Subject: Raised feeder for growing dogs

Hello,

We sell to dog owners through pet shops and online. Many of them buy a new feeding stand every few months as a puppy grows. We want one height-adjustable raised feeder, with a food bowl and a water bowl, that lasts from puppy to large dog. We expect to sell 30,000 a year.

The rims must go from 120 mm or lower up to at least 540 mm above the floor, and the owner should get within 5 mm of the height he wants. Each bowl should hold at least 1.4 litres to the brim. Bowls come out every day for the dishwasher, and that must not lose the height setting. Whatever touches food or water must be fit for it.

Dogs are rough. One will put a paw anywhere in a full bowl, say 50 N, and that must neither bend the stand nor tip it. A nose pushing up with 20 N must not throw a bowl out. At the top setting with one bowl full, the stand should lean 10 degrees before it goes over.

It lives on kitchen floors that get wet and mopped, and it must not scratch them. It may take up 550 x 300 mm of floor and weigh 3 kg at most, since people carry it about. The carton may be no longer than 700 mm and no deeper than 150 mm. The buyer puts it together with only what is in the box.

Our factory makes small steel-tube furniture. Its plastics presses are small, so nothing moulded can be wider than 100 mm. The whole thing, packed, should cost us no more than 15 euros to make.

Regards,
Purchasing, pet products

**Design reasoning**

**What the dog does to it**

A bowl of about 1.6 litres clears the 1.4 litre target and weighs 18 N full, the bowl included. The hardest sideways pull on the post is one full bowl with a 50 N paw on its outer rim. Two more loads matter: the nose pushing up with 20 N, which is more than a full bowl weighs, and everything hanging on whatever holds the height. That last load is two full bowls, the holder's own weight and the paw, just under 100 N.

**One post between two bowls**

Telescopic legs are the obvious way to change height. A leg that closes to 120 mm and opens to 540 mm needs at least five tubes even with no overlap, and there would be several legs to set level. I choose a fixed post with a holder that slides on it. One clamp holds both bowls at the same height. The price is a post that stands 640 mm high even over a puppy's bowl.

The bowls hang on either side of the post, 280 mm between centres. At 205 mm across they make the stand 485 mm wide.

**A base that is light and still stands**

A steel plate of 400 x 260 x 4 mm would weigh 3.3 kg, over the whole limit by itself. An H of tube does the job: two rails 405 mm long and 240 mm apart, joined by a crossbar. The feet lie 120 mm in front of and behind the post, outside the bowls' 102.5 mm radius, so no paw in a bowl can tip the stand that way.

Sideways the rims overhang the feet by 68.5 mm. Without food, the stand's 28 N holds down 28 x 174 / 68.5 = 71 N on the rim, against the 50 N paw. Longer rails would remove this case, but they cost steel and stick out further.

Rails and post share one outside size, 22.2 mm square. The rails have a 1 mm wall. The post has 2.1 mm, because clamp screws bear on the middle of its face, and wall stiffness grows with the cube of thickness.

**Holding any height**

A pin in holes, to come within 5 mm, needs holes every 10 mm: 43 of them, each a place for food to collect. A screw clamp needs none and stops anywhere.

The sleeve is a 48 mm length of 28.6 mm square tube with its bore broached to 23 mm. Its square bore keeps the bowls from swinging round. Bare play is 0.78 mm, and 0.08 mm of powder coat on four faces leaves about 0.46 mm.

An M8 screw runs in a nut on the sleeve's front and presses on the post, which pulls the sleeve's back wall against the post's back. A hand torque of 1.5 N m gives 1.5 / (0.2 x 0.008) = 940 N. Friction of 0.15 on two faces then holds 280 N, against the 100 N needed. The knob is 47 mm across, so that this torque is easy by hand.

A pin on the post's back stops the sleeve 26 mm above the crossbar. That leaves 25.5 mm for fingers under the knob, and puts the rims at 108 mm.

**Carrying the bowls and keeping them in**

A moulded tray is out, because the presses stop at 100 mm. A sheet-metal tray would catch spilled food. Two hoops of 8 mm wire, each with two legs welded to the sleeve, carry the bowls and leave little to wipe. With the paw on the outer rim, 5.9 mm wire would see about 345 MPa where the legs leave the sleeve, against a yield of 355 MPa. A paw nearer the front or back loads one leg more than the other, and 3% more would reach the yield. The bowl's flared shoulder rests on the wire and centres itself.

For the lock I weigh a clip on each ring against one part for both bowls. A second, shorter collar above the sleeve carries two steel fingers that lie on the rims. Their tips reach 39 mm down inside the bowls, to keep a bowl from tilting out. One small M6 knob frees both bowls, and the height clamp is not touched. At 20 N under a bowl's outer rim, the finger's root sees at least 20 x 228 / 18.5 = 247 MPa. The ring's sloping contact also wedges the bowl up against the finger, which adds to that, so this case needs a test against the steel's yield of 355 MPa.

**One screw for the buyer**

The carton rules out a welded post. A threaded joint alone would let it turn, so a square nut is welded into the post's foot and stands 10.2 mm out of it. It drops into an 18 mm square hole in the crossbar. An M8 button-head screw from below draws the post's square-cut end down, and its 5 mm key is in the box.

At 6 N m on the key the pull is 6 / (0.2 x 0.008) = 3.75 kN. With about 10 mm from the centre to the edge of the seat, the post would tip off it at 38 N m, though a gap starts at about 20 N m. The paw case gives 18 x 0.14 + 50 x 0.2425 = 14.6 N m. The screw's locking patch takes part of the 6 N m, so its drag must still be taken off and the key torque set to suit. The screw head sits 14 mm above the floor.

**Materials and processes at 30,000 a year**

The 15 euro aim settles the stand's material: powder-coated mild steel from stock tube, since stainless tube costs far more. Rails, crossbar, sleeve, collar and post nut are S235; post, rings and fingers are S355. Tubes are sawn square, drilled in jigs and MIG welded. Sleeve and collar are cut from the same tube and broached, which also removes the seam bead.

Rings are bent by CNC in one plane, with inside radii of at least one wire diameter. Fingers come from a progressive die, so they keep one thickness and an inside bend radius of two thicknesses.

Only the bowls are stainless, 304, for food and the dishwasher. They are drawn from 0.46 mm sheet, with a wall that opens upward and an edge curled under and shut. Knobs are phenolic, injection moulded round their screws, with 1 degree of draft. Feet are compression-moulded EPDM. Screws, weld nuts, stop pin, tube plugs and key are bought.

**Order of assembly**

1. Weld four assemblies: base, post with nut and pin, sleeve with nut and rings, collar with nut and fingers.
2. Coat them with the threads masked. Fit plugs and feet, and start the knobs in their nuts.
3. At home, the buyer sets the post in the crossbar and tightens the one screw.
4. He slides the holder on from the top and clamps it, drops in the bowls, then slides on the collar and clamps it.

**Check against the brief**

- **Rim height, 120 to 540 mm:** met, 108 to 605 mm with the collar fully on the post.
- **Setting within 5 mm:** met, stepless.
- **Bowl volume:** met, about 1.6 litres.
- **Washing without losing the height:** met. With the rims above about 500 mm there is no room to park the collar, and it must be lifted off the post. A longer post would cure that but stand taller over a puppy.
- **Fit for food:** met for the bowls. The fingertips dip into a well-filled bowl, so their coat is to be tested for food contact.
- **Paw, tipping:** met, 71 N against 50 N at the outer rim.
- **Paw, bending:** met by calculation. With the paw on the outer rim, the ring's two legs carry 18 x 0.126 + 50 x 0.228 = 13.7 N m where they leave the sleeve, or 14 N m with the ring's own weight. Each 8 mm leg has a section modulus of 50 mm³, so that is about 140 MPa. A paw nearer the front or back loads one leg more than the other, but even one leg alone would see 280 MPa, against a yield of 355 MPa. Nobody may stand in it. Before release the rings are still to be tested with a paw on the outer rim towards the front or back.
- **Nose, 20 N:** to be tested. With the nose under the outer rim the finger's root sees 247 MPa before the ring's wedging is added, and may yield; the collar's grip and the bowl's thin wall at the fingertip are unproven too. The wedging is to be worked out before release, and the finger made thicker if the sum passes the yield.
- **Lean of 10 degrees:** met by estimate. The centre of gravity is about 430 mm up and 51 mm off centre, so it goes over at about 15 degrees.
- **Floor space:** met, 485 x 262 mm.
- **Mass:** not shown. The parts as drawn weigh 2.87 kg with the key, which leaves 0.13 kg of the 3 kg for weld beads, the coat and the tubes' wall tolerance; these have yet to be added up.
- **Carton:** met. The post is 619 mm long with its nut and plug; the base, with the holder and its bowls stacked on it, is at most 103 mm deep.
- **Only what is in the box:** met, one screw and its key.
- **Wet floor, no scratches:** rubber feet and the coat serve this; to be tested.
- **Mouldings under 100 mm:** met, 47 mm at most.
- **15 euros:** not costed. Stock tube, coated mild steel, a shared slider tube and a single base screw serve it, but parts, labour, coating and carton must be priced before tooling is ordered.
- **Lasting from puppy to large dog:** the height range covers it; wear of the lock's screw and nut in daily use isn't shown and needs a cycle test.

One fault and one smaller trade-off remain. The clamp screws will mark the coat on the post's front, where wet steel can then rust. This stays open: it needs a soft pad between screw and post, which isn't in the model yet. Nothing stops the holder at the top either, because it has to go on that way.

design.py (build123d, millimetres) builds the pieces and their assembly, and ends with product, the parts list, where each made piece names the folder of its shop programs. Its other words: bodies: what moves as one, the first standing still; joins: how the copies of a body hold; joints: a tree, each at 0 in the pose drawn; after: joints that move first; holds_by: the pair that keeps a setting, or hand, or load; stops: copies that meet at the end of a range; order: each copy with the way it comes from, and how far; show: about six seconds of the product at work; comes_out: pulls right out; beside: lies by the product; carries: the load of its use; yearly: how many are made in a year; spec: the ratings, loads, sizes and flows of such a product.

FILE: design.py
"""Raised pet feeder: two steel bowls in a holder that is clamped on a post, rims from 108 to 605 mm high.

To free the bowls the lock is raised and clamped; with the rims above 500 mm it is lifted off the post.
"""
from math import acos, cos, degrees, radians, sin, sqrt, tan

from build123d import *


# Base and post
TUBE, TUBE_WALL, TUBE_R = 22.225, 1, 2  # 7/8 inch square tube
RAIL_LENGTH, RAIL_PITCH = 405, 240
CROSS_W, CROSS_H, CROSS_R = 25.4, 12.7, 2.5  # 1 x 1/2 inch tube
CROSS_WALL = 2.1  # 14 gauge: bears the base screw without a crush tube
CROSS_DROP = 2  # below the tops of the rails
POST_LENGTH, POST_R = 606, 3
POST_WALL = 2.1  # 14 gauge: bears the tips of the clamp screws without denting
BOLT_HOLE = 9  # clearance for M8
NUT_SIDE, NUT_R, NUT_H = 17.462, 0.3, 25  # the post nut is 11/16 inch square bar, tapped through
MORTISE = 18  # the nut stands out of the post into this square hole, so that the post cannot turn
NUT_GAP = 0.4  # under the nut: the post's end seats first, and an overtightened wall lands on the nut
WELD_HOLE, WELD_UP = 6, 9  # plug welds fill these holes and hold the post nut; no bead is drawn
STOP_D, STOP_LENGTH = 6, 8  # ISO 13918 weld pin on the back of the post
STOP_UP = 26  # the sleeve lands this far above the crossbar, which leaves room for fingers under its knob

# Feet and end plugs
FOOT_D, FOOT_H, FOOT_PITCH = 22, 11, 348
FOOT_HOLE, BARB, BARB_H = 8, 0.7, 4  # barbed stem
FOOT_CORE, FOOT_CORE_DEPTH = 4, 8  # lets the barb fold
PLUG_HEAD, PLUG_EDGE = 2.5, 1
PLUG_LENGTH, PLUG_WALL = 11, 1.5
FINS, FIN_PITCH, FIN_H, FIN_T = 3, 3, 1.5, 0.8
FIN_GRIP = 0.08  # the fins are drawn as they lie in the tube, folded back

# Bowls
BOWL_D, BOWL_DEPTH, BOWL_PITCH = 205, 70, 280
BOWL_T = 0.46
MOUTH_D, BOWL_TAPER = 188, 13
FLOOR_R, SHOULDER_R = 10, 9
BEAD_R, BEAD_ANGLE = 1, 295  # the cut edge is curled under and shut, away from tongue and fingers

# Holder and bowl lock
SLIDER, SLIDER_WALL, SLIDER_R = 28.575, 3, 3.5  # 1 1/8 inch tube
SLIDER_BORE, BORE_R = 23, 0.5  # broached, which takes out the seam bead and leaves play for the coats
SLEEVE_LENGTH, SLEEVE_TOP = 48, 493
COLLAR_LENGTH, COLLAR_GAP = 33, 1  # the gap lets the fingers land first
HEIGHT_SCREW_UP, LOCK_SCREW_UP = 23, 20
WIRE, RING_R, KNEE_R, LEG_GAP = 8, 97.5, 12, 0.5
FINGER_W, FINGER_T, FINGER_CORNER = 12, 3.04, 2
FINGER_R, FINGER_TIP, FINGER_PLAY = 6, 35, 0.4  # the tip reaches down inside the bowl

# Threads (diameter, pitch), screws and nuts
M8, M6 = (8, 1.25), (6, 1)
HEX_SCREW = {M8: (35, 13, 5.3), M6: (25, 10, 4)}  # ISO 4017: length, across flats, head height
WELD_NUT = {M8: (14, 6.5, 10.5, 0.9), M6: (11, 5, 8, 0.75)}  # DIN 929: across flats, height, pilot's hole and height
BASE_SCREW = (16, 14, 4.4, 2.6)  # ISO 7380 M8: length, head diameter and height, socket depth
KEY, KEY_LONG, KEY_SHORT, KEY_BEND = 5, 85, 33, 7.5  # ISO 2936 key for the base screw, packed with the stand
KEY_PLACE = (60, -75)
PILOT_PLAY, SCREW_CHAMFER = 0.1, 0.6

# Knobs
HEIGHT_KNOB = dict(thread=M8, diameter=47, grip=12, edge=2, dish=1.5, ribs=72, hub=21, neck=16)
LOCK_KNOB = dict(thread=M6, diameter=24, grip=8, edge=1.2, dish=0.3, ribs=36, hub=16, neck=10)
KNOB_WALL, RIB_R, DRAFT = 3, 0.6, 1

# Fits and places
NUT_OUT = CROSS_H - CROSS_WALL - NUT_GAP
CLAMP_SHIFT = (SLIDER_BORE - TUBE) / 2  # a tight screw pulls the slider's back wall on to the post
RAIL_Z = FOOT_H + TUBE / 2
CROSS_LENGTH = RAIL_PITCH - TUBE
POST_Z = FOOT_H + TUBE - CROSS_DROP
POST_TOP = POST_Z + POST_LENGTH
SLEEVE_Z = SLEEVE_TOP - SLEEVE_LENGTH
COLLAR_Z = SLEEVE_TOP + COLLAR_GAP
RING_Z = SLEEVE_TOP - WIRE / 2
HEIGHT_SCREW_Z = SLEEVE_Z + HEIGHT_SCREW_UP
LOCK_SCREW_Z = COLLAR_Z + LOCK_SCREW_UP

# A ring's legs lie on the front and back of the sleeve, and a knee leads each into the hoop.
LEG_Y = (SLIDER + WIRE) / 2
KNEE_ANGLE = degrees(acos((LEG_Y + KNEE_R) / (RING_R + KNEE_R)))
HOOP_ANGLE = 180 + 2 * KNEE_ANGLE
LEG_END = (LEG_GAP - BOWL_PITCH) / 2
LEG_LENGTH = -LEG_END - (RING_R + KNEE_R) * sin(radians(KNEE_ANGLE))

# The hoop lies under the bowl's flared shoulder, where this slopes at about 54 degrees and so centres the bowl.
RIM_FLAT_R = MOUTH_D / 2 + SHOULDER_R * tan(radians(90 - BOWL_TAPER) / 2)
RIM_Z = RING_Z + SHOULDER_R - sqrt((SHOULDER_R - BOWL_T - WIRE / 2) ** 2 - (RIM_FLAT_R - RING_R) ** 2)

# A finger lies on the rim and holds it down; its long tip follows the wall and stops the far side from tilting up.
FINGER_ANGLE = 90 - BOWL_TAPER
SLOPE = radians(FINGER_ANGLE)
MOUTH_X = (BOWL_PITCH - sqrt(MOUTH_D**2 - FINGER_W**2)) / 2
FINGER_ARM = MOUTH_X + FINGER_PLAY - SLIDER / 2 - FINGER_R * tan(SLOPE / 2)

STANDING = (Align.CENTER, Align.CENTER, Align.MIN)
HANGING = (Align.CENTER, Align.CENTER, Align.MAX)


def tube_section(width, height, wall, radius):
    with BuildSketch() as section:
        RectangleRounded(width, height, radius)
        RectangleRounded(width - 2 * wall, height - 2 * wall, radius - wall, mode=Mode.SUBTRACT)
    return section.sketch


def make_rail():
    with BuildPart() as rail:
        with BuildSketch(Plane.YZ):
            add(tube_section(TUBE, TUBE, TUBE_WALL, TUBE_R))
        extrude(amount=RAIL_LENGTH / 2, both=True)
        with GridLocations(FOOT_PITCH, 0, 2, 1):  # holes for the feet
            Cylinder(FOOT_HOLE / 2, TUBE, align=HANGING, mode=Mode.SUBTRACT)
    return rail.part


def make_crossbar():
    with BuildPart() as crossbar:
        with BuildSketch(Plane.XZ):
            add(tube_section(CROSS_W, CROSS_H, CROSS_WALL, CROSS_R))
        extrude(amount=CROSS_LENGTH / 2, both=True)
        Hole(BOLT_HOLE / 2)
        with BuildSketch():
            RectangleRounded(MORTISE, MORTISE, NUT_R)
        extrude(amount=CROSS_H, mode=Mode.SUBTRACT)
    return crossbar.part


def make_post():
    with BuildPart() as post:
        with BuildSketch():
            add(tube_section(TUBE, TUBE, POST_WALL, POST_R))
        extrude(amount=POST_LENGTH)
        with BuildSketch(Plane.XZ, Plane.YZ), Locations((0, WELD_UP)):
            Circle(WELD_HOLE / 2)
        extrude(amount=TUBE, both=True, mode=Mode.SUBTRACT)
    return post.part


def make_post_nut():
    with BuildPart() as nut:
        with BuildSketch():
            RectangleRounded(NUT_SIDE, NUT_SIDE, NUT_R)
        extrude(amount=NUT_H)
        Hole(M8[0] / 2)
    return nut.part


def make_stop_pin():
    with BuildPart() as pin:
        Cylinder(STOP_D / 2, STOP_LENGTH, align=STANDING)
        chamfer(pin.edges().sort_by(Axis.Z)[-1], SCREW_CHAMFER)
    return pin.part


def make_foot():
    stem, top = FOOT_HOLE / 2, TUBE_WALL + BARB_H
    with BuildPart() as foot:
        with BuildSketch(Plane.XZ):
            with BuildLine():
                TangentArc((0, -FOOT_H), (FOOT_D / 2, 0), tangent=(1, 0))
                Polyline((FOOT_D / 2, 0), (stem, 0), (stem, TUBE_WALL), (stem + BARB, TUBE_WALL),
                         (stem + BARB, TUBE_WALL + BARB), (stem - BARB, top), (0, top), (0, -FOOT_H))
            make_face()
        revolve()
        with Locations((0, 0, top)):
            Hole(FOOT_CORE / 2, FOOT_CORE_DEPTH)
    return foot.part


def tube_plug(wall, radius):
    """A catalogue plug with fins, for 7/8 inch square tube of that wall."""
    across = TUBE - 2 * wall + FIN_GRIP
    shank = across - 2 * FIN_H
    with BuildPart() as plug:
        with BuildSketch():
            RectangleRounded(TUBE, TUBE, radius)
        extrude(amount=PLUG_HEAD, taper=DRAFT)
        fillet(plug.edges().group_by(Axis.Z)[-1], PLUG_EDGE)
        with BuildSketch():
            add(tube_section(shank, shank, PLUG_WALL, TUBE_R))
        extrude(amount=-PLUG_LENGTH)
        with BuildSketch(*[Plane.XY.offset(-(fin + 1) * FIN_PITCH) for fin in range(FINS)]):
            add(tube_section(across, across, FIN_H + PLUG_WALL, FIN_H + TUBE_R))
        extrude(amount=-FIN_T)
    return plug.part


def make_end_plug():
    return tube_plug(TUBE_WALL, TUBE_R)


def make_post_plug():
    return tube_plug(POST_WALL, POST_R)


def slider(length, screw_up, thread):
    """A length of the larger tube, with a hole in its front for the pilot of its nut."""
    with BuildPart() as tube:
        with BuildSketch():
            RectangleRounded(SLIDER, SLIDER, SLIDER_R)
            RectangleRounded(SLIDER_BORE, SLIDER_BORE, BORE_R, mode=Mode.SUBTRACT)
        extrude(amount=length)
        with BuildSketch(Plane.XZ), Locations((0, screw_up)):
            Circle(WELD_NUT[thread][2] / 2)
        extrude(amount=SLIDER, mode=Mode.SUBTRACT)
    return tube.part


def make_sleeve():
    return slider(SLEEVE_LENGTH, HEIGHT_SCREW_UP, M8)


def make_collar():
    return slider(COLLAR_LENGTH, LOCK_SCREW_UP, M6)


def make_ring():
    with BuildPart() as ring:
        with BuildLine():
            leg = PolarLine((LEG_END, -LEG_Y), LEG_LENGTH, 0)
            knee = JernArc(leg @ 1, leg % 1, KNEE_R, -KNEE_ANGLE)
            hoop = JernArc(knee @ 1, knee % 1, RING_R, HOOP_ANGLE)
            knee = JernArc(hoop @ 1, hoop % 1, KNEE_R, -KNEE_ANGLE)
            PolarLine(knee @ 1, LEG_LENGTH, 180)
        with BuildSketch(Plane(leg @ 0, z_dir=leg % 0)):
            Circle(WIRE / 2)
        sweep()
    return ring.part


def make_finger():
    with BuildPart() as finger:
        with BuildLine(Plane.XZ):
            arm = Line((0, 0), (FINGER_ARM, 0))
            bend = CenterArc((FINGER_ARM, -FINGER_R), FINGER_R, 90, -FINGER_ANGLE)
            PolarLine(bend @ 1, FINGER_TIP, -FINGER_ANGLE)
        with BuildSketch(Plane.YZ):
            Rectangle(FINGER_W, FINGER_T, align=(Align.CENTER, Align.MIN))
        sweep()
        end = finger.faces().sort_by(Axis((0, 0, 0), (cos(SLOPE), 0, -sin(SLOPE))))[-1]
        fillet(end.edges().sort_by(SortBy.LENGTH)[:2], FINGER_CORNER)
    return finger.part


def bowl_shell(flange, curl=0):
    """The drawn shell; the top of its flange lies at z = 0."""
    floor = BOWL_T - BOWL_DEPTH
    heel = MOUTH_D / 2 + floor * tan(radians(BOWL_TAPER))
    with BuildPart() as bowl:
        with BuildSketch(Plane.XZ):
            with BuildLine():
                skins = []
                for t in (0, BOWL_T):  # inside, outside
                    out = t * tan(SLOPE / 2)
                    skin = FilletPolyline((0, floor - t), (heel + out, floor - t), (MOUTH_D / 2 + out, -t), (flange, -t),
                                          radius=(FLOOR_R + t, SHOULDER_R - t))
                    skins.append(CenterArc((flange, -BEAD_R), BEAD_R - t, 90, -curl) if curl else skin)
                Line(skins[0] @ 1, skins[1] @ 1)
                Line((0, floor), (0, floor - BOWL_T))
            make_face()
        revolve()
    return bowl.part


def make_bowl():
    return bowl_shell(BOWL_D / 2 - BEAD_R, BEAD_ANGLE)


def make_hex_screw(thread):  # the head is drawn without its chamfers
    length, flats, head = HEX_SCREW[thread]
    with BuildPart() as screw:
        Cylinder(thread[0] / 2, length, align=HANGING)
        chamfer(screw.edges().sort_by(Axis.Z)[0], SCREW_CHAMFER)
        with BuildSketch():
            RegularPolygon(flats / 2, 6, major_radius=False)
        extrude(amount=head)
    return screw.part


def make_weld_nut(thread):  # as welded, its three projections melted down
    flats, height, hole, pilot = WELD_NUT[thread]
    with BuildPart() as nut:
        with BuildSketch():
            RegularPolygon(flats / 2, 6, major_radius=False)
        extrude(amount=height)
        Cylinder((hole - PILOT_PLAY) / 2, pilot, align=HANGING)
        Hole(thread[0] / 2)
    return nut.part


def make_base_screw():  # the dome is drawn as a rounded edge
    length, head_d, head_h, socket = BASE_SCREW
    with BuildPart() as screw:
        Cylinder(head_d / 2, head_h, align=STANDING)
        fillet(screw.edges().sort_by(Axis.Z)[-1], head_d / 4)
        Cylinder(M8[0] / 2, length, align=HANGING)
        chamfer(screw.edges().sort_by(Axis.Z)[0], SCREW_CHAMFER)
        with BuildSketch(Plane.XY.offset(head_h)):
            RegularPolygon(KEY / 2, 6, major_radius=False)
        extrude(amount=-socket, mode=Mode.SUBTRACT)
    return screw.part


def make_hex_key():
    with BuildPart() as key:
        with BuildLine():
            FilletPolyline((KEY_LONG - KEY / 2, 0), (0, 0), (0, KEY_SHORT - KEY / 2), radius=KEY_BEND)
        with BuildSketch(Plane.YZ.offset(KEY_LONG - KEY / 2)):
            RegularPolygon(KEY / 2, 6, major_radius=False)
        sweep()
    return key.part


def knob_face(thread, dish):
    """Height of the rim of a knob's face above the underside of its screw's head."""
    return HEX_SCREW[thread][2] + KNOB_WALL + dish


def knob(thread, diameter, grip, edge, dish, ribs, hub, neck):
    """A ribbed wheel with a dished face, moulded round the head of an ISO 4017 screw."""
    face, root, lean = knob_face(thread, dish), diameter / 2 - RIB_R, tan(radians(DRAFT))
    back, corner = face - grip, (root - grip * lean, face)
    with BuildPart() as wheel:
        with BuildSketch(Plane.XZ) as section:
            with BuildLine():
                Polyline((0, face - dish), (0, back), (root, back), corner)
                TangentArc((0, face - dish), corner, tangent=(1, 0))
            make_face()
            fillet(section.vertices().sort_by_distance(corner)[0], edge)
        revolve()
        with PolarLocations(root, ribs), Locations(Pos(0, 0, back) * Rot(0, -DRAFT, 180)):
            Cone(RIB_R, RIB_R - grip * lean, grip - edge, align=STANDING)
        with BuildSketch(Plane.XY.offset(back)):  # hub
            Circle(hub / 2)
        extrude(amount=neck + back, dir=(0, 0, -1), taper=DRAFT)
        if root - hub / 2 > 2 * KNOB_WALL:  # a large wheel is cored from behind
            depth = grip - dish - KNOB_WALL
            with BuildSketch(Plane.XZ) as pocket:
                with Locations((hub / 2, back)):
                    Trapezoid(root - KNOB_WALL - hub / 2, depth, 90 - DRAFT, align=Align.MIN)
                fillet(pocket.vertices().group_by(Axis.Y)[-1], KNOB_WALL / 2)
            revolve(mode=Mode.SUBTRACT)
        add(make_hex_screw(thread), mode=Mode.SUBTRACT)
    return wheel.part


def make_height_knob():
    return knob(**HEIGHT_KNOB)


def make_lock_knob():
    return knob(**LOCK_KNOB)


def in_front(distance, z):
    """A place before the post, its z axis pointing at the user."""
    return Location((0, -distance, z), (90, 0, 0))


if __name__ == "__main__":
    rail, foot, plug = make_rail(), make_foot(), make_end_plug()
    ring, finger, bowl = make_ring(), make_finger(), make_bowl()
    sides = [Rot(0, 0, 180), Rot(0, 0, 0)]  # left, right
    clamped = Pos(0, -CLAMP_SHIFT, 0)
    rails = [Pos(0, y, RAIL_Z) for y in (-RAIL_PITCH / 2, RAIL_PITCH / 2)]  # front, back
    rail_ends = [place * side for place in rails for side in sides]
    height_clamp = in_front(TUBE / 2 + HEX_SCREW[M8][0], HEIGHT_SCREW_Z)
    lock_clamp = in_front(TUBE / 2 + HEX_SCREW[M6][0], LOCK_SCREW_Z)
    assembly = Compound(children=[
        *[place * rail for place in rails],  # Rail
        Pos(0, 0, POST_Z - CROSS_H / 2) * make_crossbar(),  # Crossbar-1
        *[end * Pos(FOOT_PITCH / 2, 0, -TUBE / 2) * foot for end in rail_ends],  # Foot
        *[end * Location((RAIL_LENGTH / 2, 0, 0), (0, 90, 0)) * plug for end in rail_ends],  # End plug
        Pos(0, 0, POST_TOP) * make_post_plug(),  # Post plug-1
        Pos(0, 0, POST_Z) * make_post(),  # Post-1
        Pos(0, 0, POST_Z - NUT_OUT) * make_post_nut(),  # Post nut-1
        Location((0, TUBE / 2, POST_Z + STOP_UP - STOP_D / 2), (-90, 0, 0)) * make_stop_pin(),  # Stop pin-1
        Location((0, 0, POST_Z - CROSS_H), (180, 0, 0)) * make_base_screw(),  # Base screw-1
        clamped * Pos(0, 0, SLEEVE_Z) * make_sleeve(),  # Sleeve-1
        *[clamped * side * Pos(BOWL_PITCH / 2, 0, RING_Z) * ring for side in sides],  # Ring
        clamped * in_front(SLIDER / 2, HEIGHT_SCREW_Z) * make_weld_nut(M8),  # Sleeve nut-1
        height_clamp * make_hex_screw(M8),  # Height screw-1
        height_clamp * make_height_knob(),  # Height knob-1
        *[clamped * side * Pos(BOWL_PITCH / 2, 0, RIM_Z) * bowl for side in sides],  # Bowl
        clamped * Pos(0, 0, COLLAR_Z) * make_collar(),  # Collar-1
        *[clamped * side * Pos(SLIDER / 2, 0, RIM_Z) * finger for side in sides],  # Finger
        clamped * in_front(SLIDER / 2, LOCK_SCREW_Z) * make_weld_nut(M6),  # Collar nut-1
        lock_clamp * make_hex_screw(M6),  # Lock screw-1
        lock_clamp * make_lock_knob(),  # Lock knob-1
        Pos(*KEY_PLACE, KEY / 2) * make_hex_key(),  # Hex key-1
    ])


def black_steel(folder, grade="mild steel S235"):
    return {"folder": folder, "material": grade, "finish": "black paint"}  # a powder coat


def tapped(thread, start, end):
    return [{"male": False, "d": thread[0], "pitch": thread[1], "from": [0, 0, start], "to": [0, 0, end]}]


def welded_on(name):  # bought unplated and coated with its weldment
    return {"bought": name, "material": "cold-heading steel C10C", "finish": "black paint"}


def weld_nut(thread):  # the thread is plugged for the coat
    _, height, _, pilot = WELD_NUT[thread]
    return {**welded_on(f"DIN 929 weld nut M{thread[0]}"), "threads": tapped(thread, -pilot, height)}


def finned(wall):
    return {"bought": f"ribbed tube insert, 7/8 inch square, for {wall} mm wall", "material": "LDPE",
            "finish": "black plastic"}


def put(way, travel, *copies):
    return {"put": list(copies), "from": way, "travel": travel}


UP, DOWN, LEFT, RIGHT, FRONT, BACK = [0, 0, 1], [0, 0, -1], [-1, 0, 0], [1, 0, 0], [0, -1, 0], [0, 1, 0]
OVERALL_H = POST_TOP + PLUG_HEAD
LOWEST = POST_Z + STOP_UP - SLEEVE_Z
SLACK, UNSCREWED = 360, 9 * 360  # a knob frees its clamp in one turn
UNLOCKED, LOWERED = 115, -320  # the collar raised off the bowls; the holder set for a small dog
BOWL_LIFT, BOWL_EXIT = 75, radians(12)  # a bowl is lifted up and outward until its floor is above the ring
FILL, PAW = 18, 50  # newtons in one bowl

product = {
    "name": "Height-adjustable raised pet feeder",
    "yearly": 30000,
    "pieces": {
        "Rail": black_steel("rail"),
        "Crossbar": black_steel("crossbar"),
        "Post": black_steel("post", "structural steel S355"),
        "Post nut": {**black_steel("post_nut"), "threads": tapped(M8, 0, NUT_H)},
        "Sleeve": black_steel("sleeve"),
        "Ring": black_steel("ring", "structural steel S355"),
        "Collar": black_steel("collar"),
        "Finger": black_steel("finger", "structural steel S355"),
        "Bowl": {"folder": "bowl", "material": "stainless steel 304", "finish": "polished stainless steel"},
        "Foot": {"folder": "foot", "material": "rubber EPDM", "finish": "black rubber"},
        "End plug": finned(TUBE_WALL),
        "Post plug": finned(POST_WALL),
        "Height knob": {"folder": "height_knob", "material": "bakelite", "finish": "black plastic"},
        "Lock knob": {"folder": "lock_knob", "material": "bakelite", "finish": "black plastic"},
        "Height screw": {"bought": "ISO4017 M8x35"},
        "Lock screw": {"bought": "ISO4017 M6x25"},
        "Base screw": {"bought": "ISO7380 M8x16 with locking patch", "finish": "zinc steel"},
        "Hex key": {"bought": "ISO 2936 hex key 5 mm", "material": "alloy steel 42CrMo4", "finish": "blackened steel"},
        "Stop pin": welded_on("ISO 13918 weld pin UT 6x8"),
        "Sleeve nut": weld_nut(M8),
        "Collar nut": weld_nut(M6),
    },
    "bodies": {
        "stand": ["Post-1"],
        "holder": ["Sleeve-1", "Sleeve nut-1", "Ring-1", "Ring-2"],
        "height knob": ["Height knob-1", "Height screw-1"],
        "lock": ["Collar-1", "Collar nut-1", "Finger-1", "Finger-2"],
        "lock knob": ["Lock knob-1", "Lock screw-1"],
        "left bowl": ["Bowl-1"],
        "right bowl": ["Bowl-2"],
    },
    "joins": [  # weld beads are not drawn
        *[[f"Rail-{n}", "Crossbar-1", "weld"] for n in (1, 2)],  # MIG fillets
        *[[f"Ring-{n}", "Sleeve-1", "weld"] for n in (1, 2)],  # MIG along both legs
        *[[f"Finger-{n}", "Collar-1", "weld"] for n in (1, 2)],  # MIG fillets
        ["Post nut-1", "Post-1", "weld"],  # plug welds
        ["Stop pin-1", "Post-1", "weld"],  # stud weld
        ["Sleeve nut-1", "Sleeve-1", "weld"],  # projection welds
        ["Collar nut-1", "Collar-1", "weld"],  # projection welds
        *[[f"Foot-{n}", f"Rail-{(n + 1) // 2}", "snap"] for n in (1, 2, 3, 4)],
        *[[f"End plug-{n}", f"Rail-{(n + 1) // 2}", "press"] for n in (1, 2, 3, 4)],
        ["Post plug-1", "Post-1", "press"],
        ["Height knob-1", "Height screw-1", "overmould"],
        ["Lock knob-1", "Lock screw-1", "overmould"],
    ],

    "joints": [
        {"name": "height clamp", "type": "screw", "on": "holder", "moves": "height knob",
         "at": [0, -SLIDER / 2, HEIGHT_SCREW_Z], "axis": FRONT, "pitch": M8[1], "range": [0, UNSCREWED], "comes_out": True},
        {"name": "lock clamp", "type": "screw", "on": "lock", "moves": "lock knob",
         "at": [0, -SLIDER / 2, LOCK_SCREW_Z], "axis": FRONT, "pitch": M6[1], "range": [0, UNSCREWED], "comes_out": True},
        # The collar slides on the post; it follows the holder only by lying on the bowls
        {"name": "lock", "type": "slide", "on": "holder", "moves": "lock", "at": [0, 0, COLLAR_Z], "axis": UP,
         "range": [0, OVERALL_H - COLLAR_Z], "comes_out": True, "after": {"lock clamp": SLACK},
         "holds_by": ["Lock screw-1", "Post-1"]},
        {"name": "height", "type": "slide", "on": "stand", "moves": "holder", "at": [0, 0, SLEEVE_Z], "axis": UP,
         "range": [LOWEST, OVERALL_H - SLEEVE_Z], "comes_out": True,
         "after": {"height clamp": SLACK, "lock clamp": SLACK}, "holds_by": ["Height screw-1", "Post-1"]},
        # A bowl lies loose in its ring and is lifted out freehand, with no guide
        *[{"name": name, "type": "slide", "on": "holder", "moves": name, "at": [side * BOWL_PITCH / 2, 0, RIM_Z],
           "axis": [side * sin(BOWL_EXIT), 0, cos(BOWL_EXIT)], "range": [0, BOWL_LIFT], "comes_out": True,
           "holds_by": "hand", "after": {"lock clamp": SLACK, "lock": UNLOCKED}}
          for name, side in (("left bowl", -1), ("right bowl", 1))],
    ],
    "stops": [
        {"joint": "height clamp", "at": 0, "between": ["Height screw-1", "Post-1"]},
        {"joint": "lock clamp", "at": 0, "between": ["Lock screw-1", "Post-1"]},
        {"joint": "height", "at": LOWEST, "between": ["Sleeve-1", "Stop pin-1"]},
        *[{"joint": "lock", "at": 0, "between": [f"Finger-{n}", f"Bowl-{n}"]} for n in (1, 2)],
        {"joint": "left bowl", "at": 0, "between": ["Bowl-1", "Ring-1"]},
        {"joint": "right bowl", "at": 0, "between": ["Bowl-2", "Ring-2"]},
    ],
    "order": [
        {"put": ["Crossbar-1"]},
        put(FRONT, 30, "Rail-1"),
        put(BACK, 30, "Rail-2"),
        put(LEFT, 30, "End plug-1", "End plug-3"),
        put(RIGHT, 30, "End plug-2", "End plug-4"),
        put(DOWN, 20, "Foot-1", "Foot-2", "Foot-3", "Foot-4"),
        {"group": "post", "steps": [{"put": ["Post-1"]}, put(DOWN, 30, "Post nut-1"), put(BACK, 20, "Stop pin-1"),
                                    put(UP, 30, "Post plug-1")]},
        put(UP, 40, "@post"),
        put(DOWN, 40, "Base screw-1"),
        # Both knobs are moulded round their screws, not pushed on
        {"group": "height knob", "steps": [{"put": ["Height screw-1"]}, put(FRONT, 30, "Height knob-1")]},
        {"group": "holder", "steps": [{"put": ["Sleeve-1"]}, put(FRONT, 20, "Sleeve nut-1"), put(LEFT, 30, "Ring-1"),
                                      put(RIGHT, 30, "Ring-2"), put(FRONT, 30, "@height knob")]},
        put(UP, 220, "@holder"),
        put(UP, 90, "Bowl-1", "Bowl-2"),
        {"group": "lock knob", "steps": [{"put": ["Lock screw-1"]}, put(FRONT, 30, "Lock knob-1")]},
        {"group": "lock", "steps": [{"put": ["Collar-1"]}, put(FRONT, 20, "Collar nut-1"), put(LEFT, 20, "Finger-1"),
                                    put(RIGHT, 20, "Finger-2"), put(FRONT, 30, "@lock knob")]},
        put(UP, 200, "@lock"),
        put(UP, 10, "Hex key-1"),
    ],
    "show": [
        {"move": {"height clamp": SLACK, "lock clamp": SLACK}, "seconds": 0.6},
        {"move": {"height": LOWERED}, "seconds": 1.1},
        {"move": {"height clamp": 0}, "seconds": 0.3},
        {"move": {"lock": UNLOCKED}, "seconds": 0.5},
        {"move": {"lock clamp": 0}, "seconds": 0.3},
        {"move": {"left bowl": BOWL_LIFT, "right bowl": BOWL_LIFT}, "seconds": 0.6},
        {"move": {"left bowl": 0, "right bowl": 0}, "seconds": 0.6},
        {"move": {"lock clamp": SLACK}, "seconds": 0.3},
        {"move": {"lock": 0, "height clamp": SLACK}, "seconds": 0.5},
        {"move": {"height": 0}, "seconds": 1.1},
        {"move": {"height clamp": 0, "lock clamp": 0}, "seconds": 0.5},
    ],
    "beside": ["Hex key-1"],
    "carries": [{"on": ["Bowl-1"], "newtons": FILL}, {"on": ["Bowl-2"], "newtons": FILL}],
    "spec": {"size": [BOWL_PITCH + BOWL_D, RAIL_PITCH + TUBE, OVERALL_H], "grams": 2872,
             "loads": [{"on": "Sleeve-1", "newtons": 150, "way": DOWN},
                       {"on": "Bowl-2", "newtons": FILL + PAW, "way": DOWN},
                       {"on": "Bowl-1", "newtons": 20, "way": UP},  # a nose under a locked bowl
                       {"joint": "height clamp", "newton_metres": 1.5}]},
}
